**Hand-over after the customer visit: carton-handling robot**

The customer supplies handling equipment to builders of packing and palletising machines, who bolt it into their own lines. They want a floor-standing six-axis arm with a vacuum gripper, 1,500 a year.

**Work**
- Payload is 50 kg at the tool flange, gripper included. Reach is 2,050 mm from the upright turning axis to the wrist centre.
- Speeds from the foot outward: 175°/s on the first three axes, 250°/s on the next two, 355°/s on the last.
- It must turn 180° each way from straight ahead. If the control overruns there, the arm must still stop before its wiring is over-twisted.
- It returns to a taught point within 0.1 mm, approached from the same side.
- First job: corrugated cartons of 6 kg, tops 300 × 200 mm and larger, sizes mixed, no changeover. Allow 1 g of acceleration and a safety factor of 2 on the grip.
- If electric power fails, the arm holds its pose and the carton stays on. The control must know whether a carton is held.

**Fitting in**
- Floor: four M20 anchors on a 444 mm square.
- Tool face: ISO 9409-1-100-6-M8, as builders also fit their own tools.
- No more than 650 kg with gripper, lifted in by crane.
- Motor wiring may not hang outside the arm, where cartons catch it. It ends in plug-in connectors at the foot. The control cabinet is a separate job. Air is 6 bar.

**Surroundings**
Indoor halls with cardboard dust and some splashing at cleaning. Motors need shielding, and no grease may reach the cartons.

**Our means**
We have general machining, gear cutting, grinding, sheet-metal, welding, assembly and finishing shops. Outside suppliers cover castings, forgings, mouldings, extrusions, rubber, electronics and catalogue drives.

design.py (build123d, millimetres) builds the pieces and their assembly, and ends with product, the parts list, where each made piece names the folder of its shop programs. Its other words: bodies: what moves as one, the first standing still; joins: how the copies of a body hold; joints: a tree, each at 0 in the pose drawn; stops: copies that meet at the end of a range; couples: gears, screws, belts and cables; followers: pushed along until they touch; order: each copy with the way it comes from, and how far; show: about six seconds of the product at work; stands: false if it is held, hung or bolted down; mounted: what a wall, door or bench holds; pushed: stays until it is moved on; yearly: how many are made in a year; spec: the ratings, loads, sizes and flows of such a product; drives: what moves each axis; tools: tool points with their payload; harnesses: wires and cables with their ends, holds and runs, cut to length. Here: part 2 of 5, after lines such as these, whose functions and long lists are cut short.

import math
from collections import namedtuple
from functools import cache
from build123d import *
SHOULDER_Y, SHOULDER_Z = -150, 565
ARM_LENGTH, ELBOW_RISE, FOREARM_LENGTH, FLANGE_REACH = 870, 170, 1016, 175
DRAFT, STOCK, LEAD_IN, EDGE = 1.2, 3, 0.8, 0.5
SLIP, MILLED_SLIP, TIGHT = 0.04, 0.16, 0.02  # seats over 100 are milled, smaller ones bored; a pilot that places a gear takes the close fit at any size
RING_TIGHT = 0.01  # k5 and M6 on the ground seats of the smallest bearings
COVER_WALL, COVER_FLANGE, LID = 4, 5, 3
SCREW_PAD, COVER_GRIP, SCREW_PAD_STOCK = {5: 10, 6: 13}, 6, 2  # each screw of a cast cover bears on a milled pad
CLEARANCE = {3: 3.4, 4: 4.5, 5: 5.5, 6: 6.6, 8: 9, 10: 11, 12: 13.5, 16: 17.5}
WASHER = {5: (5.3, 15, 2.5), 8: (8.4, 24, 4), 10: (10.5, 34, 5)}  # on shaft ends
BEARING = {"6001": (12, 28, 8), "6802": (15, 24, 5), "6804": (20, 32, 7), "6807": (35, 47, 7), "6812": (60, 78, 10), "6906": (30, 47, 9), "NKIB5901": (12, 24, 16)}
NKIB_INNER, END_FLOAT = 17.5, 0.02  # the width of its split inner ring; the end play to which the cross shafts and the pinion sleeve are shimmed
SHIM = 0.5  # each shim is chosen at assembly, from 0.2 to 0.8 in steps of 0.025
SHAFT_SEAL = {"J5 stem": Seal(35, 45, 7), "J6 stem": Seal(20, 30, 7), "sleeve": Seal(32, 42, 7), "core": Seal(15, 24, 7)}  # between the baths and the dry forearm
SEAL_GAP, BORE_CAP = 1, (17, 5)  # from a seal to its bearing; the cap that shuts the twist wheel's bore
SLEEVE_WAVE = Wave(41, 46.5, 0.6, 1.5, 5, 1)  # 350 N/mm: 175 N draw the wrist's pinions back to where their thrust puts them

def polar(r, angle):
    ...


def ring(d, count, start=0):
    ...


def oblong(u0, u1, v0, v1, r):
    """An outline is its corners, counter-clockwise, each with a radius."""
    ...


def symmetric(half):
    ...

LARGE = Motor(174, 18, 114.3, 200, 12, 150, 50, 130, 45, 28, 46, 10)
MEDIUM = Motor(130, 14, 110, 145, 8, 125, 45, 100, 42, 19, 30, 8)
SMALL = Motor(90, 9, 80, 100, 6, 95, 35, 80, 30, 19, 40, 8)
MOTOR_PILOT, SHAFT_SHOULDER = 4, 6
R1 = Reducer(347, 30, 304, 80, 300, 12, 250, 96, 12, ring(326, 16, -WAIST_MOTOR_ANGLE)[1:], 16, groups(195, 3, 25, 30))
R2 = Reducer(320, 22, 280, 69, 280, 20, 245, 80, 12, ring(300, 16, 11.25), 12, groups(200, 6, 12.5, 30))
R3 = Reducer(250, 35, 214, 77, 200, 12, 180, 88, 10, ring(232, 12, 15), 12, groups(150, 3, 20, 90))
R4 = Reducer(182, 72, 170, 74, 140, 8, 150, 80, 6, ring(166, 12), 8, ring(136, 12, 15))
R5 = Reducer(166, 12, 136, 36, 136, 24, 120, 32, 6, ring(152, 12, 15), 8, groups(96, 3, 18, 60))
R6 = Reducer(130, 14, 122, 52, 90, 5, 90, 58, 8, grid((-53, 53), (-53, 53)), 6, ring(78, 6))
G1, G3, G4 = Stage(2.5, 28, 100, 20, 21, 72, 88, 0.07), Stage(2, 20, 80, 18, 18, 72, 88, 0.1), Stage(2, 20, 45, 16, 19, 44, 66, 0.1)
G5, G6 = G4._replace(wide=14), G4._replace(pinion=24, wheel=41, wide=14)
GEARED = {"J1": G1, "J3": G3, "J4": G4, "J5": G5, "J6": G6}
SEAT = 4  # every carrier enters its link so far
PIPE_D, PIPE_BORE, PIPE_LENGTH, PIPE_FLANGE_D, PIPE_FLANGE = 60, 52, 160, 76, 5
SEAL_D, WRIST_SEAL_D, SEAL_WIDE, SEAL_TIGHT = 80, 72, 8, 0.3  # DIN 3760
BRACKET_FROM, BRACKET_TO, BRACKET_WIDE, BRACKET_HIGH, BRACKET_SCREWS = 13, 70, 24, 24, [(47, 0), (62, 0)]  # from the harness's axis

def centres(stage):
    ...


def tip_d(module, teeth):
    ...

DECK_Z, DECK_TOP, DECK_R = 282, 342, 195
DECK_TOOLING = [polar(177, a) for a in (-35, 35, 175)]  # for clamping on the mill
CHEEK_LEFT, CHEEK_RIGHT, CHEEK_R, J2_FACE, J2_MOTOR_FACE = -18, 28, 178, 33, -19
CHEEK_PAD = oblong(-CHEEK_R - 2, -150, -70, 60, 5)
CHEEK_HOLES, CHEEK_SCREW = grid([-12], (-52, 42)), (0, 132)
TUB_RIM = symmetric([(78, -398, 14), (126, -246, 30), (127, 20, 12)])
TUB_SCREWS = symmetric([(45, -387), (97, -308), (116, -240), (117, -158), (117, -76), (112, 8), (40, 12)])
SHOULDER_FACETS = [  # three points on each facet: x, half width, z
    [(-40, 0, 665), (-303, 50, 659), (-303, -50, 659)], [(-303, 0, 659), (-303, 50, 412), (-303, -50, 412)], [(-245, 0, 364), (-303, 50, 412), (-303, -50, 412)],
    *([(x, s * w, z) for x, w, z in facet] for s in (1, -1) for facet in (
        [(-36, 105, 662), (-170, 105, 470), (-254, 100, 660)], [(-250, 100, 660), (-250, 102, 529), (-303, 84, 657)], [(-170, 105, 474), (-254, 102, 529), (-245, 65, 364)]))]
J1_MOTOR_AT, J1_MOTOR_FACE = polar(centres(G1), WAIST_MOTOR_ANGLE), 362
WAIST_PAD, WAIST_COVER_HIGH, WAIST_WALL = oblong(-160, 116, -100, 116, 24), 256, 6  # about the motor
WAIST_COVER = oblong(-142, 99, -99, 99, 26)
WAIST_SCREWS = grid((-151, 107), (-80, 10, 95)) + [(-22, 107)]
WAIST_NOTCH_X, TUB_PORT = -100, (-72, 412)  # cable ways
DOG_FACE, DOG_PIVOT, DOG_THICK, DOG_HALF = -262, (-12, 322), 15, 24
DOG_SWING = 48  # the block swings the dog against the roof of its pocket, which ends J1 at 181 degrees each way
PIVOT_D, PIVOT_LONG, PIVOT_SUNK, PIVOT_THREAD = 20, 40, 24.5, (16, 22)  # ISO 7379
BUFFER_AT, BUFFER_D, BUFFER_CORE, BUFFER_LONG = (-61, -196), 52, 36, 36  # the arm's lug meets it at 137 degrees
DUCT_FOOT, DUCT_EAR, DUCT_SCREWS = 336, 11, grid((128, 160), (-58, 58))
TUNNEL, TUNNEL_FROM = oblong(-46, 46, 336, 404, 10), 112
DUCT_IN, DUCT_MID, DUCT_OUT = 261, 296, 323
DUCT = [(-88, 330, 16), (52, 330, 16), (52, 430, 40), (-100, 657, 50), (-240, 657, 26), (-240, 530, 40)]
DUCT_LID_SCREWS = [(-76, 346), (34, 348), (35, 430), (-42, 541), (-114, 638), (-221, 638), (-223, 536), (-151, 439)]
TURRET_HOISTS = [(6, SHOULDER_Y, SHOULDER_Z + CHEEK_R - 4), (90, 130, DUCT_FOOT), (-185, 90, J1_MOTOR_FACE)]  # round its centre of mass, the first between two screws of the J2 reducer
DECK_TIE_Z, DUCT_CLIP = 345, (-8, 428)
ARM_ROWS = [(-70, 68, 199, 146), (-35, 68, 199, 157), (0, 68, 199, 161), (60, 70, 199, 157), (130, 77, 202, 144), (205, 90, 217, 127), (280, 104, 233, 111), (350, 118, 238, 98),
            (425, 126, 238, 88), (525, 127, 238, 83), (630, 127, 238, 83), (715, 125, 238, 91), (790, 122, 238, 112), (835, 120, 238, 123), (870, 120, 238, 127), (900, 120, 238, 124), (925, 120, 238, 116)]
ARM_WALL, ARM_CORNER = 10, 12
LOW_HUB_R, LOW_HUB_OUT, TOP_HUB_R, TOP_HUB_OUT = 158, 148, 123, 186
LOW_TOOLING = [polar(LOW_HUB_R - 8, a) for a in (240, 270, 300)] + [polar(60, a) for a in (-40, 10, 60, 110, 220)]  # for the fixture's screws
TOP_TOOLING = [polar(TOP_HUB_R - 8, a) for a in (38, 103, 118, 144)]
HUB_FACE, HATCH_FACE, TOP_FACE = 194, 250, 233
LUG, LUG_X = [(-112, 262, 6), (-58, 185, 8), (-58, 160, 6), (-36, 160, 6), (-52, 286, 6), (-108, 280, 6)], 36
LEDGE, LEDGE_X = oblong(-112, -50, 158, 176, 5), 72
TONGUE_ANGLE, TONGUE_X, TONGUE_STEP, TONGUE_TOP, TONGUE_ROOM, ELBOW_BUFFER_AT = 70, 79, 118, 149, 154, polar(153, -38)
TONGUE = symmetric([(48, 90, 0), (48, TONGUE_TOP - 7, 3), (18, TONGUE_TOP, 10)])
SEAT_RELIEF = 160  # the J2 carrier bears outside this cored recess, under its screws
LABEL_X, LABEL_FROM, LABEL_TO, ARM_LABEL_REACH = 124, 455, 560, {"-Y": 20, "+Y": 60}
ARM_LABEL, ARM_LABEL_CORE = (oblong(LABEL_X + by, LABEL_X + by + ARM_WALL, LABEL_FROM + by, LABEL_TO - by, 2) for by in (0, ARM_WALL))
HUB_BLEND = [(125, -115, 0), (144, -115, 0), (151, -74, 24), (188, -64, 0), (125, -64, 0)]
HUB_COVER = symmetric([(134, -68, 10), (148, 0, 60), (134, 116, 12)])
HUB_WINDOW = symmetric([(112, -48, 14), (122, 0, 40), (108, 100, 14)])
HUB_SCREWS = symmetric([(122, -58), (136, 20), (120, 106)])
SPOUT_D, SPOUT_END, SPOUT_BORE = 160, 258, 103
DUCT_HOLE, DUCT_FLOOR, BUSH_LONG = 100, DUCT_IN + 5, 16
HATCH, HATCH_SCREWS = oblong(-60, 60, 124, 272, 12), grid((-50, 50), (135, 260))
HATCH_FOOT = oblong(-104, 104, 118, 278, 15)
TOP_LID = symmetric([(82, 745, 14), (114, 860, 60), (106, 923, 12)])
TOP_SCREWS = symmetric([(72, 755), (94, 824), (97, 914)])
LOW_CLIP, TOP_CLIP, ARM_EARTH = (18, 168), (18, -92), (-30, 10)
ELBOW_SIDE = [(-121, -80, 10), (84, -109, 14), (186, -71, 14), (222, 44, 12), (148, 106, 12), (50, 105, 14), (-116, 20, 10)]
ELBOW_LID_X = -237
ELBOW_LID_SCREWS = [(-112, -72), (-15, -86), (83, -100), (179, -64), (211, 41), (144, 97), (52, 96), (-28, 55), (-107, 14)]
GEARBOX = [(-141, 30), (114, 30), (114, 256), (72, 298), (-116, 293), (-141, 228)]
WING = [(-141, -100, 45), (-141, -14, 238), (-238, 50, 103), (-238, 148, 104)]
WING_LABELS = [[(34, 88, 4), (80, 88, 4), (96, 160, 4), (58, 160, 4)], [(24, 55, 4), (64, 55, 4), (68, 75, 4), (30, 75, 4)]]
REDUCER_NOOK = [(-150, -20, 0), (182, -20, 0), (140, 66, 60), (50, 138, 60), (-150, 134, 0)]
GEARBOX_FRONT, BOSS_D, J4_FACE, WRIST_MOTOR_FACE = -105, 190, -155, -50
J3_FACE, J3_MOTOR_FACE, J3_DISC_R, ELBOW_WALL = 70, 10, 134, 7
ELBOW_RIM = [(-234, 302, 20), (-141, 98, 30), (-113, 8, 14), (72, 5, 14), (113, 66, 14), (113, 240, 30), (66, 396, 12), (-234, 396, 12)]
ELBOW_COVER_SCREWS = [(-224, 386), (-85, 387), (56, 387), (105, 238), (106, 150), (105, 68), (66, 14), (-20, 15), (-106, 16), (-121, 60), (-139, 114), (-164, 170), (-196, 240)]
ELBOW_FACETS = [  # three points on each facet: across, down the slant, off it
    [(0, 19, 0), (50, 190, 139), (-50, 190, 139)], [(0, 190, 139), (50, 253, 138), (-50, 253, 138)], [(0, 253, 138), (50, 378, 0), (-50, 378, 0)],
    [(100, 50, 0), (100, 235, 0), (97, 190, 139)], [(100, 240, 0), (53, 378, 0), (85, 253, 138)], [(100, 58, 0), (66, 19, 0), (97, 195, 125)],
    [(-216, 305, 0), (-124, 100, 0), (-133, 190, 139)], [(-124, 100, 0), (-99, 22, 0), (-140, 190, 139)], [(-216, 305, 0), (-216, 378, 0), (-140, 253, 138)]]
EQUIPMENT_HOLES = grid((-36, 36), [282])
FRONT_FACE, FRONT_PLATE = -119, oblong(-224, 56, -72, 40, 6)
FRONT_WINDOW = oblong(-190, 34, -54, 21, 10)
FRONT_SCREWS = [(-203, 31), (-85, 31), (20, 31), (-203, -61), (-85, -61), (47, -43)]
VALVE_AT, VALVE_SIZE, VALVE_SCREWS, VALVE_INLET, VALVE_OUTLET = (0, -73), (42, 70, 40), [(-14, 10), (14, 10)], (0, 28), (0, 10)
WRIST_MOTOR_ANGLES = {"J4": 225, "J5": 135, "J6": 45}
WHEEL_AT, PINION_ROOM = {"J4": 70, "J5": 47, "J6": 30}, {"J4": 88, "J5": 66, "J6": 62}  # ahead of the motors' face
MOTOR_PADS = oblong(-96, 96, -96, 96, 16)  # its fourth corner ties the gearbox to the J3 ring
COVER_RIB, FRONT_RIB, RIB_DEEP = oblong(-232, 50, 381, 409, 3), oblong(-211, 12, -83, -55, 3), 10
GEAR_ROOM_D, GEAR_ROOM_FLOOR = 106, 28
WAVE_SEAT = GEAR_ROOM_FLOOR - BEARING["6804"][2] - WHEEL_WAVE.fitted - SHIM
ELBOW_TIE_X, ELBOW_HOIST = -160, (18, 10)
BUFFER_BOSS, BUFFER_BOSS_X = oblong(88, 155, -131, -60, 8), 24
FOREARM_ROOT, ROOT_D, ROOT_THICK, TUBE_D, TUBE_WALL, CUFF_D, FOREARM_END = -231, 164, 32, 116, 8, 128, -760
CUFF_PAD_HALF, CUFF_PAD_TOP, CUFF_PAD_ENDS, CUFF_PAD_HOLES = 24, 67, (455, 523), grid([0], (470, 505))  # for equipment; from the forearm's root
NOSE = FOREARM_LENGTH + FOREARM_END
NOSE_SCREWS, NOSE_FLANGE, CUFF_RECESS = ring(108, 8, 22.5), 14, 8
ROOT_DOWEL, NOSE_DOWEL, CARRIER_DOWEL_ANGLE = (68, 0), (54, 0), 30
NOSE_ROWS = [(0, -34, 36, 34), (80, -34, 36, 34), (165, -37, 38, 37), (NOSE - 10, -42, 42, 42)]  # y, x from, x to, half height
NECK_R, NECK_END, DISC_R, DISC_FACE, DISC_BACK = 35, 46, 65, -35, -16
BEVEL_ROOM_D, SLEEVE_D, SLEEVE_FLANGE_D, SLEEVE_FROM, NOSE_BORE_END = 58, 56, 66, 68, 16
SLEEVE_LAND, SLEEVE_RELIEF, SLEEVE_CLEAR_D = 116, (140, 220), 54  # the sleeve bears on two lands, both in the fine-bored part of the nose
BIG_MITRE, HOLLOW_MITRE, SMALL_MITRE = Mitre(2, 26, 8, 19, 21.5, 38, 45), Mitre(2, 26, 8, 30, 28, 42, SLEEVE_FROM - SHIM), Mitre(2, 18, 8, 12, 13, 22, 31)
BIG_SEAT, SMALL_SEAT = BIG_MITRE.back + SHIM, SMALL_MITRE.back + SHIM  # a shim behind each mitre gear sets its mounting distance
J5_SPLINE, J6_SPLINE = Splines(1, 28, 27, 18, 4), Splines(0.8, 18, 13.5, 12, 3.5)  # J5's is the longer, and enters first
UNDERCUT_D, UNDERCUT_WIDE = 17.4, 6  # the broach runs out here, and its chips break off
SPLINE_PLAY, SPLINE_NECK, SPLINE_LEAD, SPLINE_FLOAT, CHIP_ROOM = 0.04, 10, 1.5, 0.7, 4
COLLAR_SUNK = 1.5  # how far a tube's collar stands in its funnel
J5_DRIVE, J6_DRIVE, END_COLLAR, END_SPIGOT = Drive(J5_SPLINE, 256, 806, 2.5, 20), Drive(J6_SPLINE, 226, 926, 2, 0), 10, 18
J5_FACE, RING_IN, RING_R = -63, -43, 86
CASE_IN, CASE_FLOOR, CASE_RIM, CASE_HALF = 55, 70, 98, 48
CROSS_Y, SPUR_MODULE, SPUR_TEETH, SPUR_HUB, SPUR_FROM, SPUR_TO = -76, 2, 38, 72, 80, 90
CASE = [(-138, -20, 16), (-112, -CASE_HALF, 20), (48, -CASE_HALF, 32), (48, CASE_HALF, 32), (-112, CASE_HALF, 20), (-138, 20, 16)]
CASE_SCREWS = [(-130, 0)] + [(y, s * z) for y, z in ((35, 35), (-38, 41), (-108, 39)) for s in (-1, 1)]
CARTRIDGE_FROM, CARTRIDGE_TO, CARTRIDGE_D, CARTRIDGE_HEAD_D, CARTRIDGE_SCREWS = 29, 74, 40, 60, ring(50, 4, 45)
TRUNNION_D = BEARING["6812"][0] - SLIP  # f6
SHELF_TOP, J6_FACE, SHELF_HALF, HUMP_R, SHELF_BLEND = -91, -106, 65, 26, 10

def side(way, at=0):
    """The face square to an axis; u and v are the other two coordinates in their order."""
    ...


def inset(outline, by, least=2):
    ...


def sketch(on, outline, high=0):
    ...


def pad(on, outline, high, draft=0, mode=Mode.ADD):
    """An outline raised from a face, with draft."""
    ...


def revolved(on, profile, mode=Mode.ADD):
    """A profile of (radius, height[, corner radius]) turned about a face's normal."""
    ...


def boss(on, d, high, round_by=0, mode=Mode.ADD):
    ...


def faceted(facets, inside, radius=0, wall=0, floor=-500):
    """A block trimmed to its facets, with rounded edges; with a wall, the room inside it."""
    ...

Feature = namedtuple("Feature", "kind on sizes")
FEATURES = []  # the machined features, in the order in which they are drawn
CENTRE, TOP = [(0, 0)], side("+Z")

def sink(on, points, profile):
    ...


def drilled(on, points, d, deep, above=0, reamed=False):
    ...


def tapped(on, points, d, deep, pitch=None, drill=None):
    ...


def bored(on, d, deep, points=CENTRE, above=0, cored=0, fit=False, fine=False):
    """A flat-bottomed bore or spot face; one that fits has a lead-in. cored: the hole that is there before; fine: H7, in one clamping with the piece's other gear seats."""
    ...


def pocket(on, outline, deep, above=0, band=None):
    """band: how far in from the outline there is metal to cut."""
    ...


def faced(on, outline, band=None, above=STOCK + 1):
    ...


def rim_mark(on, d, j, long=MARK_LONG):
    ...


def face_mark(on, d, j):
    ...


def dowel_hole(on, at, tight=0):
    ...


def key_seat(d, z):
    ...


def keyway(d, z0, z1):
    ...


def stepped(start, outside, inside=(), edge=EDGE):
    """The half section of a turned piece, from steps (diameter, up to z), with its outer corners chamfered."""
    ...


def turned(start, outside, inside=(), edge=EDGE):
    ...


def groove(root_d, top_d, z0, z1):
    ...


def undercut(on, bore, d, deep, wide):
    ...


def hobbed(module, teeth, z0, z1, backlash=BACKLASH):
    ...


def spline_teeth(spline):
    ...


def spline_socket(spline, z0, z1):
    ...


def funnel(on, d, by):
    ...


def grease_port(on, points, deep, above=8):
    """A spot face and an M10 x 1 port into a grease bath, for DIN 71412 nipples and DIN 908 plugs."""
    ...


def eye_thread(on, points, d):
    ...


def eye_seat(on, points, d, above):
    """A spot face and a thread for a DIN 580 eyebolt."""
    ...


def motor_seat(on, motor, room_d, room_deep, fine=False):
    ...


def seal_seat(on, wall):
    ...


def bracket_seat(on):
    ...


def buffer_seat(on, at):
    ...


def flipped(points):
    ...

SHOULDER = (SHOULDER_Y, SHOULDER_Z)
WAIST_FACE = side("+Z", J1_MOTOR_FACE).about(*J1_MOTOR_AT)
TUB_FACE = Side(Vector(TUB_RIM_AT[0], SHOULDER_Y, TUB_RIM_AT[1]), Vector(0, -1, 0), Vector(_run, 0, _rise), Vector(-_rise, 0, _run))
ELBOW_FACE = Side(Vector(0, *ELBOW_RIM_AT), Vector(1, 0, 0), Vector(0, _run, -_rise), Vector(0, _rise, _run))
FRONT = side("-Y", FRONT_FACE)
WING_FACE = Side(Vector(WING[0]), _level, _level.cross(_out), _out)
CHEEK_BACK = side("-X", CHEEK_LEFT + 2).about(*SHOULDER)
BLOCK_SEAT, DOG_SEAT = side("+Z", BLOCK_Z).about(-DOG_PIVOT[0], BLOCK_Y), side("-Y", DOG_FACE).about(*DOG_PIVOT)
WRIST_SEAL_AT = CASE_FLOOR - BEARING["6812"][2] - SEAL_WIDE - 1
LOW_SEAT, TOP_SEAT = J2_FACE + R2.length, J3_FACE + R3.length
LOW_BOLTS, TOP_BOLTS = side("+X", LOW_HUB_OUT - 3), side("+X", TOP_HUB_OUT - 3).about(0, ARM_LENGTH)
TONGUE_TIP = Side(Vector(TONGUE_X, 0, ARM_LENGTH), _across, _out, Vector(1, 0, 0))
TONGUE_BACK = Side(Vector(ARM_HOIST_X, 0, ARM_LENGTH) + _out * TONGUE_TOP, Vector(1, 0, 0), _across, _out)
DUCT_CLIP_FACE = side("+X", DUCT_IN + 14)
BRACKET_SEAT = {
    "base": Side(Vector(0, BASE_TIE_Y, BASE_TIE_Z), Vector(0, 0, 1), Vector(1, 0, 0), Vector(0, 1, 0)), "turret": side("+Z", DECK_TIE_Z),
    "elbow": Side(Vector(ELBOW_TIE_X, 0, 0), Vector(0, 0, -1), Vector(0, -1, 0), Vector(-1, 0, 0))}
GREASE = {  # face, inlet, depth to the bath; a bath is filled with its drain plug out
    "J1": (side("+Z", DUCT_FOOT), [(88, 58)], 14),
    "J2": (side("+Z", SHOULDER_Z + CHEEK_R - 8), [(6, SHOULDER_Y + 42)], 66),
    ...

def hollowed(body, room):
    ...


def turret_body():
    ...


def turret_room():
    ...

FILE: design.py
def make_turret():
    under, cheek = side("-Z", DECK_Z), side("+X", J2_FACE).about(*SHOULDER)
    motor = side("-X", J2_MOTOR_FACE).about(*SHOULDER)
    gear_room = G1.seat + G1.wide + 5
    with BuildPart() as turret:
        hollowed(turret_body(), turret_room())
        bored(under, 2 * DECK_R - 14, 0, above=7, cored=250)
        drilled(under, DECK_TOOLING, CLEARANCE[6], DECK_TOP - DECK_Z + 2)
        bored(under, R1.pilot_d, R1.pilot, cored=250, fit=True, fine=True)
        bored(under.raised(-R1.pilot), G1.module * G1.wheel + 13, gear_room - R1.pilot)
        seal_seat(under.raised(-gear_room), 21)
        tapped(under, flipped(R1.holes), R1.screw, 23, drill=27)
        for field in (oblong(-180, 136, -92, 126, 11), oblong(-180, 136, -101, -86, 6)):
            pocket(WAIST_FACE, field, 0, STOCK + 5)
        motor_seat(WAIST_FACE, LARGE, 80, 63, fine=True)
        tapped(WAIST_FACE, WAIST_SCREWS, 6, 14)
        bored(cheek, R2.d + 14, 0, above=STOCK + 1, cored=270)
        bored(cheek, R2.pilot_d, R2.pilot, cored=230, fit=True, fine=True)
        tapped(cheek, R2.holes, R2.screw, 22)
        buffer_seat(cheek, BUFFER_AT)
        tapped(side("-Y", SHOULDER_Y + CHEEK_PAD[0][0]).about(0, SHOULDER_Z), CHEEK_HOLES, 6, 12)
        bored(CHEEK_BACK, 14, 0, [CHEEK_SCREW], above=STOCK)
        tapped(CHEEK_BACK, [CHEEK_SCREW], 6, 12)
        pocket(motor, oblong(-90, 90, -90, 90, 26), 0, STOCK + 1, band=70)
        motor_seat(motor, LARGE, 60, 26, fine=True)
        pocket(TUB_FACE, oblong(-142, 142, -425, 20, 11), 0, STOCK + 8, band=90)
        tapped(TUB_FACE, TUB_SCREWS, 6, 14)
        tapped(BRACKET_SEAT["turret"], BRACKET_SCREWS, 6, 11)
        pocket(side("+Z", DUCT_FOOT), oblong(104, 210, -76, 76, 11), 0, 8)
        tapped(side("+Z", DUCT_FOOT), DUCT_SCREWS, 8, 16)
        apex, (down, out) = DOG_HALF / math.sin(math.radians(DOG_SWING)), polar(125, DOG_SWING)
        pocket(DOG_SEAT, symmetric([(out, apex - down, 11), (0, apex, 11)]), 0, DOG_THICK + 5)
        bored(DOG_SEAT, PIVOT_D, PIVOT_SUNK, fit=True)
        tapped(DOG_SEAT.raised(-PIVOT_SUNK), CENTRE, PIVOT_THREAD[0], PIVOT_THREAD[1] + 4)
        grease_port(*GREASE["J1"])
        grease_port(*GREASE["J2"])
        for x, y, z in TURRET_HOISTS:
            eye_seat(side("+Z", z), [(x, y)], 12, 9)
    return turret.part


def cast_flange(flange, screws, size):
    pad(side("+Z", -2), flange, COVER_FLANGE + 2, 3)
    for at in screws:
        boss(side("+Z", COVER_FLANGE - 1).about(*at), SCREW_PAD[size], COVER_GRIP + SCREW_PAD_STOCK - COVER_FLANGE + 1)


def hood(facets, inside, flange, screws, size):
    """A faceted cover as cast, on a flange at z = 0."""
    with BuildPart() as cover:
        add(faceted(facets, inside, 5, floor=-2))
        cast_flange(flange, screws, size)
    return cover.part, faceted(facets, inside, 0, COVER_WALL, floor=-3)


def cover_holes(screws, size):
    """The pads are faced from behind, in one clamping with the joint face."""
    d, clear = SCREW_PAD[size] + 0.2, SCREW_PAD_STOCK + 1
    FEATURES.append(Feature("pads_faced", side("-Z"), dict(points=screws, d=d, thick=COVER_GRIP, stock=clear)))
    sink(side("+Z", COVER_GRIP), screws, [(0, 0), (d / 2, 0), (d / 2, clear), (0, clear)])
    drilled(side("-Z"), screws, CLEARANCE[size], COVER_GRIP + 0.5)


def cover_flange(flange, screws, size):
    faced(side("-Z"), flange, band=70)
    cover_holes(screws, size)


@cache
def shoulder_cover_casting():
    rim = TUB_FACE.plane()
    return hood([[rim.to_local_coords(Vector(x, SHOULDER_Y + w, z)) for x, w, z in facet] for facet in SHOULDER_FACETS], (0, -200, 50), TUB_RIM, TUB_SCREWS, 6)


def make_shoulder_cover():
    with BuildPart() as cover:
        hollowed(*shoulder_cover_casting())
        cover_flange(TUB_RIM, TUB_SCREWS, 6)
    return cover.part


@cache
def elbow_cover_casting():
    return hood(ELBOW_FACETS, (0, 200, 50), ELBOW_RIM, ELBOW_COVER_SCREWS, 5)


def make_elbow_cover():
    with BuildPart() as cover:
        hollowed(*elbow_cover_casting())
        cover_flange(ELBOW_RIM, ELBOW_COVER_SCREWS, 5)
    return cover.part


@cache
def waist_cover_casting():
    with BuildPart() as room:
        pad(side("+Z", -3), inset(WAIST_COVER, WAIST_WALL), WAIST_COVER_HIGH - WAIST_WALL + 3, DRAFT)
        fillet(room.edges().group_by(Axis.Z)[-1], 10)
    with BuildPart() as body:
        pad(side("+Z", -2), WAIST_COVER, WAIST_COVER_HIGH + 2, DRAFT)
        fillet(body.edges().group_by(Axis.Z)[-1], 14)
        cast_flange(WAIST_PAD, WAIST_SCREWS, 6)
    return body.part, room.part


def make_waist_cover():
    with BuildPart() as cover:
        hollowed(*waist_cover_casting())
        cover_flange(WAIST_PAD, WAIST_SCREWS, 6)
        pocket(side("-Z"), oblong(WAIST_NOTCH_X - 16, WAIST_NOTCH_X + 16, -115, -80, 11), 30)
    return cover.part


@cache
def duct_body():
    middle = side("+X", DUCT_MID)
    with BuildPart() as body:
        pad(middle, DUCT, DUCT_IN - DUCT_MID, 2)
        fillet(body.edges().group_by(Axis.X)[0], 4)
        pad(middle, DUCT, DUCT_OUT + STOCK - DUCT_MID, 11)
        pad(middle, TUNNEL, TUNNEL_FROM - DUCT_MID, 1)
        pad(side("+Z", DUCT_FOOT - 2), oblong(TUNNEL_FROM + 2, 176, -71, 71, 10), DUCT_EAR + 3, 3)
    return body.part


@cache
def duct_room():
    with BuildPart() as room:
        pad(side("+X", DUCT_MID), inset(DUCT, 6), DUCT_FLOOR - DUCT_MID, 2)
        pad(side("+X", DUCT_MID), inset(DUCT, 6), DUCT_OUT - 11 - DUCT_MID, 11)
        boss(side("+X", DUCT_IN).about(*DUCT_CLIP), 22, 16, mode=Mode.SUBTRACT)
        pad(side("+X", DUCT_MID), inset(DUCT, 24, 8), 40)
        pad(side("+X", DUCT_MID - 10), inset(TUNNEL, 6), TUNNEL_FROM - DUCT_MID, 1)
        boss(side("-X", DUCT_IN + 8).about(*SHOULDER), DUCT_HOLE - 2 * STOCK, 12)
    return room.part


def make_cable_duct():
    ears = side("+Z", DUCT_FOOT + DUCT_EAR)
    with BuildPart() as duct:
        hollowed(duct_body(), duct_room())
        faced(side("+X", DUCT_OUT), inset(DUCT, 5), band=22)
        tapped(side("+X", DUCT_OUT), DUCT_LID_SCREWS, 5, 14)
        bored(side("+X", DUCT_FLOOR), DUCT_HOLE, DUCT_FLOOR - DUCT_IN + 1, [SHOULDER], above=1, cored=DUCT_HOLE - 2 * STOCK)
        bored(DUCT_CLIP_FACE, 24, 0, [DUCT_CLIP], above=3)
        tapped(DUCT_CLIP_FACE, [DUCT_CLIP], 6, 9.6, drill=11.2)
        faced(side("-Z", DUCT_FOOT), oblong(TUNNEL_FROM, 178, -72, 72, 10))
        bored(ears, 15, 0, DUCT_SCREWS, above=2)
        drilled(ears, DUCT_SCREWS, CLEARANCE[8], DUCT_EAR + 1)
    return duct.part


def arm_section(z, x0, x1, half, corner):
    lean = half * math.tan(math.radians(1.5))
    return sketch(side("+Z", z), [(x0 + lean, -half, corner), (x1 - lean, -half, corner), (x1, 0, 400), (x1 - lean, half, corner), (x0 + lean, half, corner), (x0, 0, 400)])


@cache
def arm_body():
    with BuildPart() as blend:
        revolved(side("+X"), oblong(LOW_HUB_R - 42, LOW_HUB_R - 1, LOW_SEAT, HUB_FACE, 0))
        pad(side("+Y", -LOW_HUB_R), HUB_BLEND, 2 * LOW_HUB_R, mode=Mode.INTERSECT)
    with BuildPart() as body:
        loft([arm_section(*row, ARM_CORNER) for row in ARM_ROWS])
        fillet(body.edges().group_by(Axis.Z)[0], 8)
        add(blend.part)
        for way, reach in ARM_LABEL_REACH.items():
            pad(side(way), ARM_LABEL, reach, 2)
        for z, r, x0, x1 in ((0, LOW_HUB_R, LOW_SEAT - SEAT - STOCK, LOW_HUB_OUT), (ARM_LENGTH, TOP_HUB_R, TOP_SEAT - SEAT - STOCK, TOP_HUB_OUT)):
            revolved(side("+X").about(0, z), [(0, x0), (r, x0, 4), (r, x1, 8), (0, x1)])
        pad(side("+X", LUG_X), LUG, 80)
        pad(side("+X", LEDGE_X), LEDGE, 20)
        pad(TONGUE_TIP, TONGUE, TOP_HUB_OUT - 9 - TONGUE_X)
        loft([sketch(side("+X", HUB_FACE - 4), HATCH_FOOT), sketch(side("+X", HATCH_FACE + STOCK), inset(HATCH, -3))], ruled=True)
    return body.part


@cache
def arm_room():
    rows = [(min(max(z, -60), 915), x0 + ARM_WALL, x1 - (ARM_WALL if 200 < z < 700 else 19), half - ARM_WALL - 1) for z, x0, x1, half in ARM_ROWS]
    with BuildPart() as room:
        loft([arm_section(*row, 8) for row in rows])
        for way, reach in ARM_LABEL_REACH.items():  # the core follows the label pad, for an even wall
            pad(side(way), ARM_LABEL_CORE, reach - ARM_WALL, 2)
        boss(side("+X", 50), 2 * LOW_HUB_R + 10, LOW_HUB_OUT - 50, mode=Mode.SUBTRACT)
        boss(side("+X", 50).about(*LOW_CLIP), 40, LOW_HUB_OUT - 50, mode=Mode.SUBTRACT)
        boss(side("+X", 100).about(0, ARM_LENGTH), 2 * TOP_HUB_R + 8, TOP_HUB_OUT - 100, mode=Mode.SUBTRACT)
        pad(side("+X", 170), HUB_WINDOW, 40)
        pad(side("+X", 170), inset(HATCH, 19, 10), 95)
        pad(side("+X", 205), inset(TOP_LID, 19, 10), 40)
        boss(side("+X", 60), R2.body_d + 12, LOW_SEAT - SEAT - STOCK - 59)
        boss(side("+X", 100), SEAT_RELIEF, LOW_SEAT + 2 - 100, 1.5)
        boss(side("+X", 112).about(0, ARM_LENGTH), R3.body_d + 10, TOP_SEAT - SEAT - STOCK - 111)
        boss(TONGUE_TIP.raised(-1), R3.d + 9, TONGUE_STEP - TONGUE_X + 1, 3)
    return room.part


def make_lower_arm():
    low, top = side("-X", LOW_SEAT - SEAT), side("-X", TOP_SEAT - SEAT).about(0, ARM_LENGTH)
    with BuildPart() as arm:
        hollowed(arm_body(), arm_room())
        drilled(low.raised(STOCK), LOW_TOOLING, CLEARANCE[5], 45)
        drilled(top.raised(STOCK), TOP_TOOLING, CLEARANCE[5], 38)
        eye_thread(TONGUE_BACK, CENTRE, 12)
        face_mark(low.raised(STOCK), R2.body_d + 4, "J2")
        face_mark(top.raised(STOCK), R3.body_d + 4, "J3")
        pocket(side("+X", HUB_FACE), oblong(-172, 172, -82, 118, 11), 0, 12, band=64)
        faced(side("+X", HATCH_FACE), inset(HATCH, -2), band=24)
        pocket(side("+X", TOP_FACE), oblong(-140, 140, 743, 937, 11), 0, 7, band=84)
        for face, screws, deep in ((HUB_FACE, HUB_SCREWS, 13), (HATCH_FACE, HATCH_SCREWS, 12), (TOP_FACE, TOP_SCREWS, 12)):
            tapped(side("+X", face), screws, 6, deep)
        for seat, bolts, reducer, clip, cored in ((low, LOW_BOLTS, R2, LOW_CLIP, SEAT_RELIEF), (top, TOP_BOLTS, R3, TOP_CLIP, 0)):
            bored(bolts, 20, 0, reducer.out_holes, above=STOCK + 1)
            pocket(bolts.about(*clip), oblong(-44, 13, -12, 12, 11), 0, STOCK + 1)
            tapped(bolts, [clip], 6, 12)
            bored(seat, reducer.body_d + 4, 0, above=STOCK + 1, cored=cored)
            bored(seat, reducer.carrier_d, SEAT, cored=cored, fit=True)
            drilled(seat.raised(-SEAT), reducer.out_holes, CLEARANCE[reducer.out_screw], 33 if reducer is R2 else 26)
        bored(LOW_BOLTS, 44, 0, [ARM_EARTH], above=STOCK + 1)
        tapped(LOW_BOLTS, [ARM_EARTH], 6, 12)
        bored(top.raised(-SEAT), PIPE_D, 29)
        bored(top.raised(-SEAT), PIPE_FLANGE_D, PIPE_FLANGE, cored=PIPE_D, fit=True)
    return arm.part

@cache
def hub_cover_casting():
    high = SPOUT_END - HUB_FACE
    with BuildPart() as body:
        cast_flange(HUB_COVER, HUB_SCREWS, 6)
        boss(side("+Z", -2), SPOUT_D + 2, high + 2, 8)
    with BuildPart() as room:
        boss(side("+Z", -3), SPOUT_D - 9, high - 2, 4)
    return body.part, room.part


def make_hub_cover():
    with BuildPart() as cover:
        hollowed(*hub_cover_casting())
        faced(side("-Z"), oblong(-148, 148, -84, 118, 20))
        cover_holes(HUB_SCREWS, 6)
        bored(side("+Z", SPOUT_END - HUB_FACE), SPOUT_BORE, 7, above=1)
    return cover.part


def on_rim(u, v, high=0):
    return ELBOW_FACE.plane(u, v, high).origin


def gearbox_facets(rim):
    outline = [[(a[0], 0, a[1]), (b[0], 0, b[1]), (b[0], 50, b[1])] for a, b in zip(GEARBOX, GEARBOX[1:] + GEARBOX[:1])]
    a, b = ELBOW_RIM[5:7]
    return outline + [[(0, GEARBOX_FRONT, 0), (50, GEARBOX_FRONT, 0), (0, GEARBOX_FRONT, 50)], [on_rim(a[0] + 1, a[1]), on_rim(b[0] + 1, b[1]), on_rim(b[0] + 1, b[1], -50)],
                      [on_rim(0, 0, rim), on_rim(50, 0, rim), on_rim(0, 50, rim)], [(0, 216, 0), (50, 216, 0), (0, 216, 50)]]


def wing_facets(rim):
    return [WING[:3], WING[1:], [on_rim(0, 0, rim), on_rim(50, 0, rim), on_rim(0, 50, rim)], *([(x, 0, 0), (x, 50, 0), (x, 0, 50)] for x in (ELBOW_LID_X + 1, -110)),
            [(0, 0, 10), (50, 0, 10), (0, 50, 10)], [(0, 200, 0), (50, 200, 0), (0, 200, 50)], [(0, -100, 0), (50, -100, 0), (0, -100, 50)]]


def tongue_way(wall):
    boss(side("-X", TONGUE_STEP), 2 * (TONGUE_ROOM + wall + 1), TONGUE_STEP - TONGUE_X + 3 + wall, 3, Mode.SUBTRACT)


@cache
def elbow_body():
    parting, long = side("-X", J3_FACE - 2), J3_FACE - 2 - ELBOW_LID_X
    with BuildPart() as body:
        add(faceted(gearbox_facets(STOCK + 14), (0, 0, 150), 8))
        pad(side("+X", J3_FACE - 3), REDUCER_NOOK, 60, -DRAFT, mode=Mode.SUBTRACT)
        add(faceted(wing_facets(STOCK + 14), (-150, 80, 100)))
        for label in WING_LABELS:
            pad(WING_FACE.raised(-1), label, 3, 20)
        pad(parting, inset(ELBOW_SIDE, -long * math.tan(math.radians(1))), long + STOCK, 1)
        pad(ELBOW_FACE.raised(STOCK), oblong(-260, 140, -40, 440, 0), 60, mode=Mode.SUBTRACT)
        pad(FRONT.raised(STOCK + 5), inset(FRONT_PLATE, -3), -32)
        boss(side("-X", J3_FACE + STOCK), 2 * J3_DISC_R + 4, J3_FACE + STOCK, 8)
        revolved(side("-Y").about(0, ELBOW_RISE), [(0, 95), (BOSS_D / 2 + 11, 95), (BOSS_D / 2 + 11, 104), (BOSS_D / 2 + 1, 116, 20), (BOSS_D / 2, STOCK - J4_FACE), (0, STOCK - J4_FACE)])
        pad(side("-X", J3_FACE + STOCK), BUFFER_BOSS, J3_FACE + STOCK - BUFFER_BOSS_X, DRAFT)
        tongue_way(0)
    return body.part


def pinion_room_d(j):
    return tip_d(GEARED[j].module, GEARED[j].pinion) + 2


@cache
def elbow_room():
    with BuildPart() as room:
        add(faceted(gearbox_facets(ELBOW_WALL - 13), (0, 0, 150), 0, ELBOW_WALL))
        add(faceted(wing_facets(ELBOW_WALL - 13), (-150, 80, 100), 0, ELBOW_WALL))
        pad(side("+X", J3_FACE - 3 - ELBOW_WALL), oblong(95, 230, 20, 140, 3), 70, mode=Mode.SUBTRACT)  # solid where the rim passes the tongue's way
        pad(ELBOW_FACE.raised(10), inset(ELBOW_RIM, 14, 8), -25)
        split(bisect_by=side("+Y", GEARBOX_FRONT + 17).plane())
        pad(side("-X", 45), inset(ELBOW_SIDE, ELBOW_WALL, 6), 45 - ELBOW_LID_X - 13)
        pad(side("-X", 45), oblong(-82, -58, 24, 46, 3), 43 - GEARBOX[0][0] - ELBOW_WALL)
        pad(side("-Y", WRIST_MOTOR_FACE + STOCK).about(0, ELBOW_RISE), MOTOR_PADS, 50, mode=Mode.SUBTRACT)
        pad(side("+X", J3_FACE - 3 - ELBOW_WALL), inset(REDUCER_NOOK, -ELBOW_WALL - 1), 70, mode=Mode.SUBTRACT)
        tongue_way(ELBOW_WALL)
        boss(side("+X", J3_FACE - 32), 2 * J3_DISC_R, 40, mode=Mode.SUBTRACT)
        boss(side("+X", J3_MOTOR_FACE + 14), 232, 20, mode=Mode.SUBTRACT)
        pad(side("+X", 40), oblong(-100, -77, ELBOW_RISE - 38, ELBOW_RISE + 23, 4), 80, mode=Mode.SUBTRACT)  # round the J4 grease port
        pad(side("+X", J3_MOTOR_FACE - STOCK), [(-150, -150, 0), (170, -150, 0), (170, 70, 20), (70, 70, 20), (40, 98, 40), (-40, 98, 40), (-150, 0, 0)], 70, mode=Mode.SUBTRACT)
        pad(side("+X", ELBOW_TIE_X - STOCK), oblong(-12, 12, -110, -38, 4), 24, mode=Mode.SUBTRACT)
        pad(side("-X", ELBOW_LID_X + 20), inset(ELBOW_SIDE, 15, 8), 30)
        for way_in in (oblong(-75, 75, -75, 75, 32), oblong(60, 93, -28, 28, 9)):  # for the motor and its sockets
            pad(side("-X", ELBOW_LID_X + 20).about(centres(G3), 0), way_in, 30)
        boss(side("+X", J3_MOTOR_FACE - STOCK - 1).about(centres(G3), 0), MEDIUM.pilot - 2 * STOCK, STOCK + 3)
        pad(FRONT.raised(12), FRONT_WINDOW, -12 - 8)
        pad(FRONT.raised(12), oblong(FRONT_WINDOW[0][0], 6, FRONT_WINDOW[0][1], FRONT_WINDOW[2][1], 10), -50)
        for face, rib in ((ELBOW_FACE, COVER_RIB), (FRONT, FRONT_RIB)):
            pad(face.raised(-RIB_DEEP), rib, RIB_DEEP + STOCK + 1, mode=Mode.SUBTRACT)
        boss(side("-X", J3_FACE + STOCK + 1), 166, 42, 5)
        boss(side("+X", J3_MOTOR_FACE).about(centres(G3), 0), 42, 42, 3)
        for y, d in ((0, 216), (centres(G3), 126)):
            boss(side("+X", J3_MOTOR_FACE + 22).about(y, 0), d, 8, 2)
        revolved(side("+Y", J4_FACE).about(0, ELBOW_RISE), stepped(-STOCK - 1, [(GEAR_ROOM_D - 2 * STOCK, 15), (140, 58), (GEAR_ROOM_D - 2 * STOCK, 74)], edge=3))
        for j, angle in WRIST_MOTOR_ANGLES.items():
            boss(side("-Y", WRIST_MOTOR_FACE + STOCK + 1).about(0, ELBOW_RISE).about(*polar(centres(G4), angle)), pinion_room_d(j) - 2 * STOCK, 60)
    return room.part


def make_elbow_housing():
    j3, j4 = side("+X", J3_FACE), side("-Y", J4_FACE).about(0, ELBOW_RISE)
    lid, floor = side("-X", ELBOW_LID_X), side("-Y", WRIST_MOTOR_FACE - GEAR_ROOM_FLOOR).about(0, ELBOW_RISE)
    gear_room, j3_motor = G3.seat + G3.wide + 5, side("-X", J3_MOTOR_FACE).about(centres(G3), 0)
    with BuildPart() as housing:
        hollowed(elbow_body(), elbow_room())
        bored(j3, R3.d + 8, 0, above=STOCK + 1, cored=160)
        bored(j3, R3.pilot_d, R3.pilot, cored=160, fit=True)
        bored(j3.raised(-R3.pilot), G3.module * G3.wheel + 12, gear_room - R3.pilot)
        seal_seat(j3.raised(-gear_room), 23)
        tapped(j3, R3.holes, R3.screw, 23, drill=26.5)
        buffer_seat(j3, ELBOW_BUFFER_AT)
        faced(lid, ELBOW_SIDE, band=18)
        tapped(lid, ELBOW_LID_SCREWS, 6, 10.5)
        pocket(j3_motor, oblong(-67, 67, -67, 67, 26), 0, STOCK + 1, band=50)
        motor_seat(j3_motor, MEDIUM, 48, 46)
        bracket_seat(BRACKET_SEAT["elbow"])
        bored(j4, BOSS_D + 8, 0, above=STOCK + 1, cored=94)
        bored(j4, R4.pilot_d, R4.pilot, cored=94, fit=True)
        bored(j4.raised(-R4.pilot), GEAR_ROOM_D, WRIST_MOTOR_FACE - GEAR_ROOM_FLOOR - J4_FACE - R4.pilot)
        bored(floor, BEARING["6804"][1], GEAR_ROOM_FLOOR - WAVE_SEAT, fit=True)
        tapped(j4, R4.holes, R4.screw, 13.6, drill=15.2)
        pocket(FRONT, oblong(-255, 60, -100, 50, 11), 0, 18)
        tapped(FRONT, FRONT_SCREWS, 6, 13)
        tapped(FRONT.about(*VALVE_AT), VALVE_SCREWS, 4, 9)
        tapped(side("-Y", GEARBOX_FRONT), EQUIPMENT_HOLES, 6, 10)
        for j, angle in WRIST_MOTOR_ANGLES.items():
            seat = side("+Y", WRIST_MOTOR_FACE).about(0, ELBOW_RISE).about(*polar(centres(G4), angle))
            pocket(seat, oblong(-45.6, 45.6, -45.6, 45.6, 14), 0, 24)
            motor_seat(seat, SMALL, pinion_room_d(j), PINION_ROOM[j])
        faced(ELBOW_FACE, inset(ELBOW_RIM, -12), band=70)
        tapped(ELBOW_FACE, ELBOW_COVER_SCREWS, 5, 15, drill=16.5)
        grease_port(*GREASE["J3"])
        grease_port(*GREASE["J4"])
        eye_seat(GREASE["J3"][0], [ELBOW_HOIST], 12, 8)
    return housing.part


FOREARM_LONG = FOREARM_ROOT - FOREARM_END


@cache
def forearm_body():
    r, end = TUBE_D / 2, FOREARM_LONG + STOCK
    with BuildPart() as body:
        revolved(TOP, [(0, -STOCK), (ROOT_D / 2, -STOCK), (ROOT_D / 2, ROOT_THICK + 2), (r, ROOT_THICK + 5, 4), (r, end - 170, 200), (CUFF_D / 2, end - 70, 200), (CUFF_D / 2, end), (0, end)])
        for way in ("+X", "-X"):
            pad(side(way), oblong(r - 12, CUFF_PAD_TOP, *CUFF_PAD_ENDS, 4), CUFF_PAD_HALF, DRAFT)
    return body.part


@cache
def forearm_room():
    r, end = TUBE_D / 2 - TUBE_WALL, FOREARM_LONG + STOCK + 1
    with BuildPart() as room:
        revolved(TOP, [(0, -STOCK - 1), (r, -STOCK - 1), (r, end - 60, 20), (26, end - 26, 6), (26, end), (0, end)])
    return room.part


def back_faced(on, d, inner_d, thick, stock):
    """The far side of a flange, where the screw heads bear."""
    FEATURES.append(Feature("back_faced", on, dict(d=d, inner_d=inner_d, thick=thick, stock=stock)))
    revolved(on, [(inner_d / 2, -thick - stock), (d / 2 + 2, -thick - stock), (d / 2 + 2, -thick), (inner_d / 2, -thick)], Mode.SUBTRACT)


def make_forearm():
    root, cuff = side("-Z"), side("+Z", FOREARM_LONG)
    with BuildPart() as forearm:
        hollowed(forearm_body(), forearm_room())
        bored(root, ROOT_D + 8, 0, above=STOCK + 1, cored=94)
        bored(root, R4.carrier_d, SEAT, cored=94, fit=True)
        back_faced(root, ROOT_D, TUBE_D + 4, ROOT_THICK, 8)
        drilled(root.raised(-SEAT), R4.out_holes, CLEARANCE[R4.out_screw], ROOT_THICK - SEAT + 1)
        dowel_hole(root.raised(-SEAT), ROOT_DOWEL, TIGHT)
        rim_mark(root, ROOT_D, "J4")
        bored(cuff, CUFF_D + 8, 0, above=STOCK + 1, cored=46)
        bored(cuff, SLEEVE_FLANGE_D, CUFF_RECESS, cored=46, fit=True)
        tapped(cuff, NOSE_SCREWS, 8, 27)
        dowel_hole(cuff, NOSE_DOWEL, TIGHT)
        tapped(side("+Y", CUFF_PAD_TOP), CUFF_PAD_HOLES, 6, 10, drill=12)
    return forearm.part


@cache
def nose_body():
    def section(y, x0, x1, half):
        r = 16 + 0.09 * y
        return sketch(side("+Y", y), [(x0 + 1, -half, r), (x1 - 1, -half, r), (x1, 0, 60), (x1 - 1, half, r), (x0 + 1, half, r), (x0, 0, 60)])

    with BuildPart() as body:
        loft([section(*row) for row in NOSE_ROWS])
        revolved(side("+X"), [(0, DISC_FACE - STOCK), (DISC_R, DISC_FACE - STOCK), (DISC_R, DISC_BACK, 5), (NECK_R, DISC_BACK + 7, 4), (NECK_R, NECK_END + STOCK), (0, NECK_END + STOCK)])
        revolved(side("+Y"), [(0, NOSE - NOSE_FLANGE - 9), (CUFF_D / 2, NOSE - NOSE_FLANGE - 2), (CUFF_D / 2, NOSE + STOCK), (0, NOSE + STOCK)])
    return body.part


@cache
def nose_room():
    with BuildPart() as room:
        revolved(side("+Y"), stepped(6, [(SLEEVE_D - 10, NOSE + STOCK + 1)]))
        boss(side("+X", DISC_FACE - STOCK - 1), BEVEL_ROOM_D - 6, 64, 3)
    return room.part


def make_wrist_nose():
    disc, neck, back = side("-X", DISC_FACE), side("+X", NECK_END), side("+Y", NOSE)
    with BuildPart() as nose:
        hollowed(nose_body(), nose_room())
        bored(disc, 2 * DISC_R + 8, 0, above=STOCK + 1, cored=46)
        bored(disc, R5.carrier_d, SEAT, cored=46, fit=True)
        bored(disc.raised(-SEAT), BEVEL_ROOM_D, CARTRIDGE_FROM - DISC_FACE - SEAT)
        tapped(disc.raised(-SEAT), R5.out_holes, R5.out_screw, 23, drill=25)
        rim_mark(disc, 2 * DISC_R, "J5")
        bored(neck, 2 * NECK_R + 8, 0, above=STOCK + 1)
        bored(neck, CARTRIDGE_D, NECK_END - CARTRIDGE_FROM + 1, fit=True)
        tapped(neck, CARTRIDGE_SCREWS, 4, 9)
        bored(back, CUFF_D + 8, 0, above=STOCK + 1, cored=40)
        bored(back, SLEEVE_FLANGE_D, 4, cored=40, fit=True)
        bored(back.raised(-4), SLEEVE_D, NOSE - 4 - NOSE_BORE_END, cored=40, fit=True)
        back_faced(back, CUFF_D, 92, NOSE_FLANGE, 8)
        drilled(back, NOSE_SCREWS, CLEARANCE[8], NOSE_FLANGE + 1)
        dowel_hole(back, NOSE_DOWEL)
        grease_port(*GREASE["J5"])
    return nose.part


@cache
def wrist_body():
    low = J6_FACE - STOCK
    cheek = [(low, 1 - SHELF_HALF, 3), (-10, -RING_R, 80), (RING_R, -RING_R, RING_R - 1), (RING_R, RING_R, RING_R - 1), (-10, RING_R, 80), (low, SHELF_HALF - 1, 3)]
    with BuildPart() as body:
        pad(side("-X", RING_IN), cheek, RING_IN - J5_FACE + STOCK, 2)
        fillet(body.edges().group_by(Axis.X)[-1], 2.5)
        pad(side("+Y", low), oblong(J5_FACE - 2, SHELF_HALF, -SHELF_HALF, SHELF_HALF, 8), SHELF_TOP - low)
        blend = [(-1, -1, 0), (SHELF_BLEND + 1, -1, 0), (SHELF_BLEND + 1, 0, 0), (0, 0, SHELF_BLEND), (0, SHELF_BLEND + 1, 0), (-1, SHELF_BLEND + 1, 0)]
        pad(side("+Z", 2 - SHELF_HALF).about(RING_IN, SHELF_TOP), blend, 2 * SHELF_HALF - 4)
        pad(side("+X", CASE_IN), inset(CASE, -1), CASE_RIM + STOCK - CASE_IN, DRAFT)
        boss(side("-X", CASE_IN), 88, CASE_IN - NECK_END - 2, 3)
        revolved(side("+X").about(CROSS_Y, 0), [(0, -6), (HUMP_R, -6, 8), (HUMP_R, CASE_IN + 1), (0, CASE_IN + 1)])
        boss(side("+Y", SHELF_TOP - 1), 55, 20, 6)
    return body.part


@cache
def wrist_room():
    with BuildPart() as room:
        boss(side("+X", J5_FACE - STOCK - 1), R5.pilot_d - 2 * STOCK, 26)
        for y in (0, CROSS_Y):
            boss(side("-X", CASE_RIM + STOCK + 1).about(y, 0), 80, CASE_RIM - CASE_FLOOR + 1, 3)
        boss(side("-X", CASE_FLOOR + 5), 67, CASE_FLOOR + 4 - NECK_END)
        boss(side("-X", CASE_FLOOR + 5).about(CROSS_Y, 0), CARTRIDGE_D - 2 * STOCK, CASE_FLOOR, 3)
    return room.part


def make_wrist_housing():
    j5, j6, rim, floor = side("-X", J5_FACE), side("-Y", J6_FACE), side("+X", CASE_RIM), side("+X", CASE_FLOOR)
    with BuildPart() as housing:
        hollowed(wrist_body(), wrist_room())
        faced(rim, CASE)
        bored(rim, SPUR_MODULE * SPUR_TEETH + 8, CASE_RIM - CASE_FLOOR, [(0, 0), (CROSS_Y, 0)])
        bored(floor, WRIST_SEAL_D, CASE_FLOOR - WRIST_SEAL_AT)
        bored(floor, BEARING["6812"][1] - TIGHT, BEARING["6812"][2], cored=WRIST_SEAL_D, fit=True)
        bored(floor, CARTRIDGE_D, CASE_FLOOR - 1, [(CROSS_Y, 0)], fit=True)
        tapped(floor.about(CROSS_Y, 0), CARTRIDGE_SCREWS, 4, 9.5, drill=11)
        tapped(rim, CASE_SCREWS, 4, 10.5, drill=12)
        faced(j5, oblong(J6_FACE - STOCK, RING_R, -RING_R, RING_R, 20), band=60)
        bored(j5, R5.pilot_d, RING_IN - J5_FACE + 1, cored=124, fit=True)
        tapped(j5, R5.holes, R5.screw, 15, drill=17)
        pocket(j6, oblong(-80, SHELF_HALF + 1.5, -80, 80, 11), 0, 36)
        bored(j6, R6.pilot_d, R6.pilot, fit=True)
        bored(j6.raised(-R6.pilot), 42, 23)
        tapped(j6, R6.holes, R6.screw, 18)
        grease_port(*GREASE["J6"], above=5)
    return housing.part


# ---- Gears and shafts
def pinion(motor, stage, z0, z1):
    """Keyed to its motor's shaft and drawn on by a screw; z = 0 is the motor's flange."""
    tip = tip_d(stage.module, stage.pinion)
    with BuildPart() as gear:
        turned(SHAFT_SHOULDER, [(tip - 5 * stage.module, z0), (tip, z1)], [(motor.shaft_d, motor.shaft + 1), (WASHER[motor.end_screw][1] + 1, z1)])
        keyway(motor.shaft_d, SHAFT_SHOULDER, motor.shaft + 1)
        hobbed(stage.module, stage.pinion, z0, z1, stage.backlash)
    return gear.part


def make_waist_pinion():
    end = J1_MOTOR_FACE - DECK_Z - G1.seat
    return pinion(LARGE, G1, end - G1.wide - 1, end + 1)


def make_elbow_pinion():
    end = J3_FACE - J3_MOTOR_FACE - G3.seat
    return pinion(MEDIUM, G3, end - G3.wide - 1, end + 1)


def make_roll_pinion():
    return pinion(SMALL, G4, WHEEL_AT["J4"] - 1, WHEEL_AT["J4"] + G4.wide + 1)


def make_bend_pinion():
    return pinion(SMALL, G5, WHEEL_AT["J5"] - 1, WHEEL_AT["J5"] + G5.wide + 1)


def make_twist_pinion():
    return pinion(SMALL, G6, WHEEL_AT["J6"] - 1, WHEEL_AT["J6"] + G6.wide + 1)


WHEEL_SUNK = 7


def centre_wheel(stage, inside=()):
    """Screwed to the input sleeve of a hollow reducer."""
    with BuildPart() as gear:
        turned(0, [(tip_d(stage.module, stage.wheel), stage.wide)], [*inside, (stage.bore, stage.wide)])
        bored(side("-Z"), 11, WHEEL_SUNK, ring(stage.circle, 6))
        drilled(side("-Z", WHEEL_SUNK), ring(stage.circle, 6), CLEARANCE[6], stage.wide - WHEEL_SUNK + 0.5)
        hobbed(stage.module, stage.wheel, 0, stage.wide, stage.backlash)
    return gear.part


def make_waist_wheel():
    return centre_wheel(G1)


def make_elbow_wheel():
    return centre_wheel(G3)


def make_roll_wheel():
    return centre_wheel(G4, [BEARING["6807"][1:]])


GEARBOX_TO_WRIST = FOREARM_LENGTH + WRIST_MOTOR_FACE
J5_STEM, J6_STEM = (GEARBOX_TO_WRIST - drive.far + drive.spline.long + SPLINE_NECK - SPLINE_FLOAT for drive in (J5_DRIVE, J6_DRIVE))
J5_MOUTH, J6_MOUTH = (drive.near + drive.spline.long + SPLINE_NECK + COLLAR_SUNK for drive in (J5_DRIVE, J6_DRIVE))  # each tube floats between stem and funnel
BIG_KEY, HOLLOW_KEY, SMALL_KEY, SPUR_KEY = 33.5, 58, 22.5, 80.5
SNAP_GROOVE, SNAP_THICK, SNAP_D, SNAP_AT = 29, 1.5, 33, HOLLOW_MITRE.front - SHIM  # snap ring SW 30; a second shim takes up the play under it
SLEEVE_BEARING, CORE_BEARING = 245, 205  # the rear bearings of the bend shaft and of the twist shaft
CROSS_BEARINGS = {"mitre": SMALL_SEAT, "spur": SPUR_HUB - BEARING["6001"][2]}
SEAL_AT = {  # each seal's open side, which faces its bath
    "J5 stem": R4.length - BEARING["6807"][2] - SEAL_GAP - SHAFT_SEAL["J5 stem"].wide, "J6 stem": WHEEL_AT["J5"] + BEARING["6804"][2] + SEAL_GAP,
    "sleeve": SLEEVE_FROM + BEARING["6906"][2] + SEAL_GAP, "core": CORE_BEARING - SEAL_GAP - SHAFT_SEAL["core"].wide}


def seal_step(name):
    return SHAFT_SEAL[name].seat, SEAL_AT[name] + SHAFT_SEAL[name].wide


def make_bend_wheel():
    z, seat = WHEEL_AT["J5"], WHEEL_AT["J4"]
    (stem, _, _), (_, bore, wide) = BEARING["6807"], BEARING["6804"]
    with BuildPart() as gear:
        turned(z, [(tip_d(G5.module, G5.wheel), z + G5.wide), (stem + 3, seat), (stem, J5_STEM)], [(bore, z + wide), seal_step("J6 stem"), (J5_SPLINE.bore, J5_STEM)], 0.3)
        spline_socket(J5_SPLINE, J5_STEM - 32, J5_STEM)
        hobbed(G5.module, G5.wheel, z, z + G5.wide, G5.backlash)
    return gear.part


def make_twist_wheel():
    z, seat, (journal, _, wide) = WHEEL_AT["J6"], WHEEL_AT["J5"], BEARING["6804"]
    start = GEAR_ROOM_FLOOR - wide
    with BuildPart() as gear:
        turned(start, [(journal, GEAR_ROOM_FLOOR), (journal + 4, z), (tip_d(G6.module, G6.wheel), z + G6.wide), (journal + 4, seat), (journal, J6_STEM)],
               [(BORE_CAP[0], start + BORE_CAP[1]), (J6_SPLINE.bore, J6_STEM)])
        spline_socket(J6_SPLINE, start, J6_STEM)
        hobbed(G6.module, G6.wheel, z, z + G6.wide, G6.backlash)
    return gear.part


def tube_size(drive):
    """Diameter, how far the ends stand out, and length."""
    out = drive.spline.long + SPLINE_NECK + END_COLLAR
    return round(tip_d(drive.spline.module, drive.spline.teeth)), out, drive.far - drive.near - 2 * out


def drive_tube(drive):
    d, _, long = tube_size(drive)
    with BuildPart() as tube:
        with BuildSketch():
            Circle(d / 2)
            Circle(d / 2 - drive.wall, mode=Mode.SUBTRACT)
        extrude(amount=long)
    return tube.part


def spline_end(drive):
    """The hob runs out in the neck."""
    spline = drive.spline
    d, collar = tube_size(drive)[:2]
    with BuildPart() as stub:
        turned(0, [(d, collar), (d - 2 * drive.wall - SLIP, collar + END_SPIGOT)], edge=SPLINE_LEAD)
        if drive.bore:
            Hole(drive.bore / 2)
        groove(d - 4.75 * spline.module, d, spline.long, spline.long + SPLINE_NECK)
        spline_teeth(spline)
    return stub.part


def make_bend_drive_tube():
    return drive_tube(J5_DRIVE)


def make_bend_spline_end():
    return spline_end(J5_DRIVE)


def make_twist_drive_tube():
    return drive_tube(J6_DRIVE)


def make_twist_spline_end():
    return spline_end(J6_DRIVE)


def make_bend_shaft():
    (front, _, front_wide), (back, _, back_wide), (_, core, core_wide) = BEARING["6906"], BEARING["6807"], BEARING["NKIB5901"]
    socket = J5_DRIVE.near - 2
    with BuildPart() as shaft:
        turned(SNAP_AT - 3, [(front, SLEEVE_FROM + front_wide), (SHAFT_SEAL["sleeve"].shaft, SLEEVE_BEARING), (back, SLEEVE_BEARING + back_wide), (back + 3, J5_MOUTH)],
               [(core - RING_TIGHT, SMALL_SEAT + core_wide), (18, SEAL_AT["core"]), (BEARING["6802"][1], socket - CHIP_ROOM), (J5_SPLINE.bore, J5_MOUTH)], 0.3)
        groove(SNAP_GROOVE, front, SNAP_AT - SNAP_THICK, SNAP_AT + 0.1)
        funnel(side("+Z", J5_MOUTH), J5_SPLINE.bore, J5_SPLINE.funnel)
        spline_socket(J5_SPLINE, socket, J5_MOUTH)
        key_seat(front, HOLLOW_KEY)
    return shaft.part


def mitre_seat(gear, key_at, screw):
    """The gear is keyed, and a screw in the shaft's end draws it against a shoulder."""
    tapped(side("-Z", gear.front + 0.5), CENTRE, screw, 2.4 * screw)
    key_seat(gear.bore, key_at)


def make_twist_shaft():
    back, _, wide = BEARING["6802"]
    mouth, deep = side("+Z", J6_MOUTH), J6_MOUTH - J6_DRIVE.near
    with BuildPart() as shaft:
        turned(SMALL_MITRE.front + 0.5, [(SMALL_MITRE.bore, SMALL_SEAT + NKIB_INNER), (back - 1, SEAL_AT["core"] - 2), (back + RING_TIGHT, CORE_BEARING + wide), (back + 2.5, CORE_BEARING + wide + 2), (22, J6_MOUTH)], edge=0.3)
        mitre_seat(SMALL_MITRE, SMALL_KEY, 5)
        drilled(mouth, CENTRE, J6_SPLINE.bore, deep + UNDERCUT_WIDE + 1)
        funnel(mouth, J6_SPLINE.bore, J6_SPLINE.funnel)
        undercut(mouth, J6_SPLINE.bore, UNDERCUT_D, deep, UNDERCUT_WIDE)
        spline_socket(J6_SPLINE, J6_DRIVE.near - 0.5, J6_MOUTH)
    return shaft.part


def make_cross_shaft():
    """Each end screw clamps a gear and an inner ring against the middle shoulder."""
    d, _, wide = BEARING["6001"]
    with BuildPart() as shaft:
        turned(SMALL_MITRE.front + 0.5, [(d, CROSS_BEARINGS["mitre"] + wide), (d + 4, CROSS_BEARINGS["spur"]), (d, SPUR_TO - 0.5)], edge=0.3)
        mitre_seat(SMALL_MITRE, SMALL_KEY, 5)
        tapped(side("+Z", SPUR_TO - 0.5), CENTRE, 5, 12)
        key_seat(d, SPUR_KEY)
    return shaft.part


def make_wrist_spur_gear():
    with BuildPart() as gear:
        turned(SPUR_HUB, [(18, SPUR_HUB + 1.5), (24, SPUR_FROM), (tip_d(SPUR_MODULE, SPUR_TEETH), SPUR_TO)], [(12, SPUR_TO)])
        keyway(12, SPUR_HUB, SPUR_TO)
        hobbed(SPUR_MODULE, SPUR_TEETH, SPUR_FROM, SPUR_TO)
    return gear.part


def cross_housing(head_d, head_from, edge):
    _, seat, wide = BEARING["6001"]
    with BuildPart() as housing:
        turned(CARTRIDGE_FROM, [(CARTRIDGE_D - SLIP, head_from), (head_d, CARTRIDGE_TO)], [(seat, CROSS_BEARINGS["mitre"] + wide), (22, CROSS_BEARINGS["spur"] - END_FLOAT - SHIM), (seat, CARTRIDGE_TO)], edge)
        drilled(side("+Z", CARTRIDGE_TO), CARTRIDGE_SCREWS, CLEARANCE[4], CARTRIDGE_TO - head_from + 0.5)
    return housing.part


def make_bearing_cartridge():
    return cross_housing(CARTRIDGE_HEAD_D, CASE_FLOOR, EDGE)


def make_trunnion():
    """It slides through the wrist's support bearing, which finds its own place and is then set with retaining compound; its face and its screw heads are bedded in flange sealant."""
    return cross_housing(TRUNNION_D, NECK_END, 1.2)


SLEEVE_SEALS = {SLEEVE_D: NOSE - 24, SLEEVE_FLANGE_D: NOSE + 4}

SLEEVE_SHIM_AT = NOSE + CUFF_RECESS - SHIM  # a shim on the floor of the forearm's recess takes up what the flange and its two recesses scatter


def make_pinion_sleeve():
    end, (_, seat, wide) = SLEEVE_SHIM_AT - END_FLOAT, BEARING["6906"]
    with BuildPart() as sleeve:
        turned(SLEEVE_FROM, [(SLEEVE_CLEAR_D, SLEEVE_LAND), (SLEEVE_D - SLIP, NOSE - 4), (SLEEVE_FLANGE_D - SLIP, end)],
               [(seat, SLEEVE_FROM + wide), seal_step("sleeve"), (38, SLEEVE_BEARING - SLEEVE_WAVE.fitted), (BEARING["6807"][1], end)])
        groove(SLEEVE_CLEAR_D, SLEEVE_D, *SLEEVE_RELIEF)
        for d, z in SLEEVE_SEALS.items():
            groove(d - 2.4, d, z - 1, z + 1)
    return sleeve.part


def make_cable_pipe():
    with BuildPart() as pipe:
        turned(0, [(PIPE_FLANGE_D - SLIP, PIPE_FLANGE - 0.1), (PIPE_D - SLIP, PIPE_LENGTH)], [(PIPE_BORE, PIPE_LENGTH)], 1)
    return pipe.part
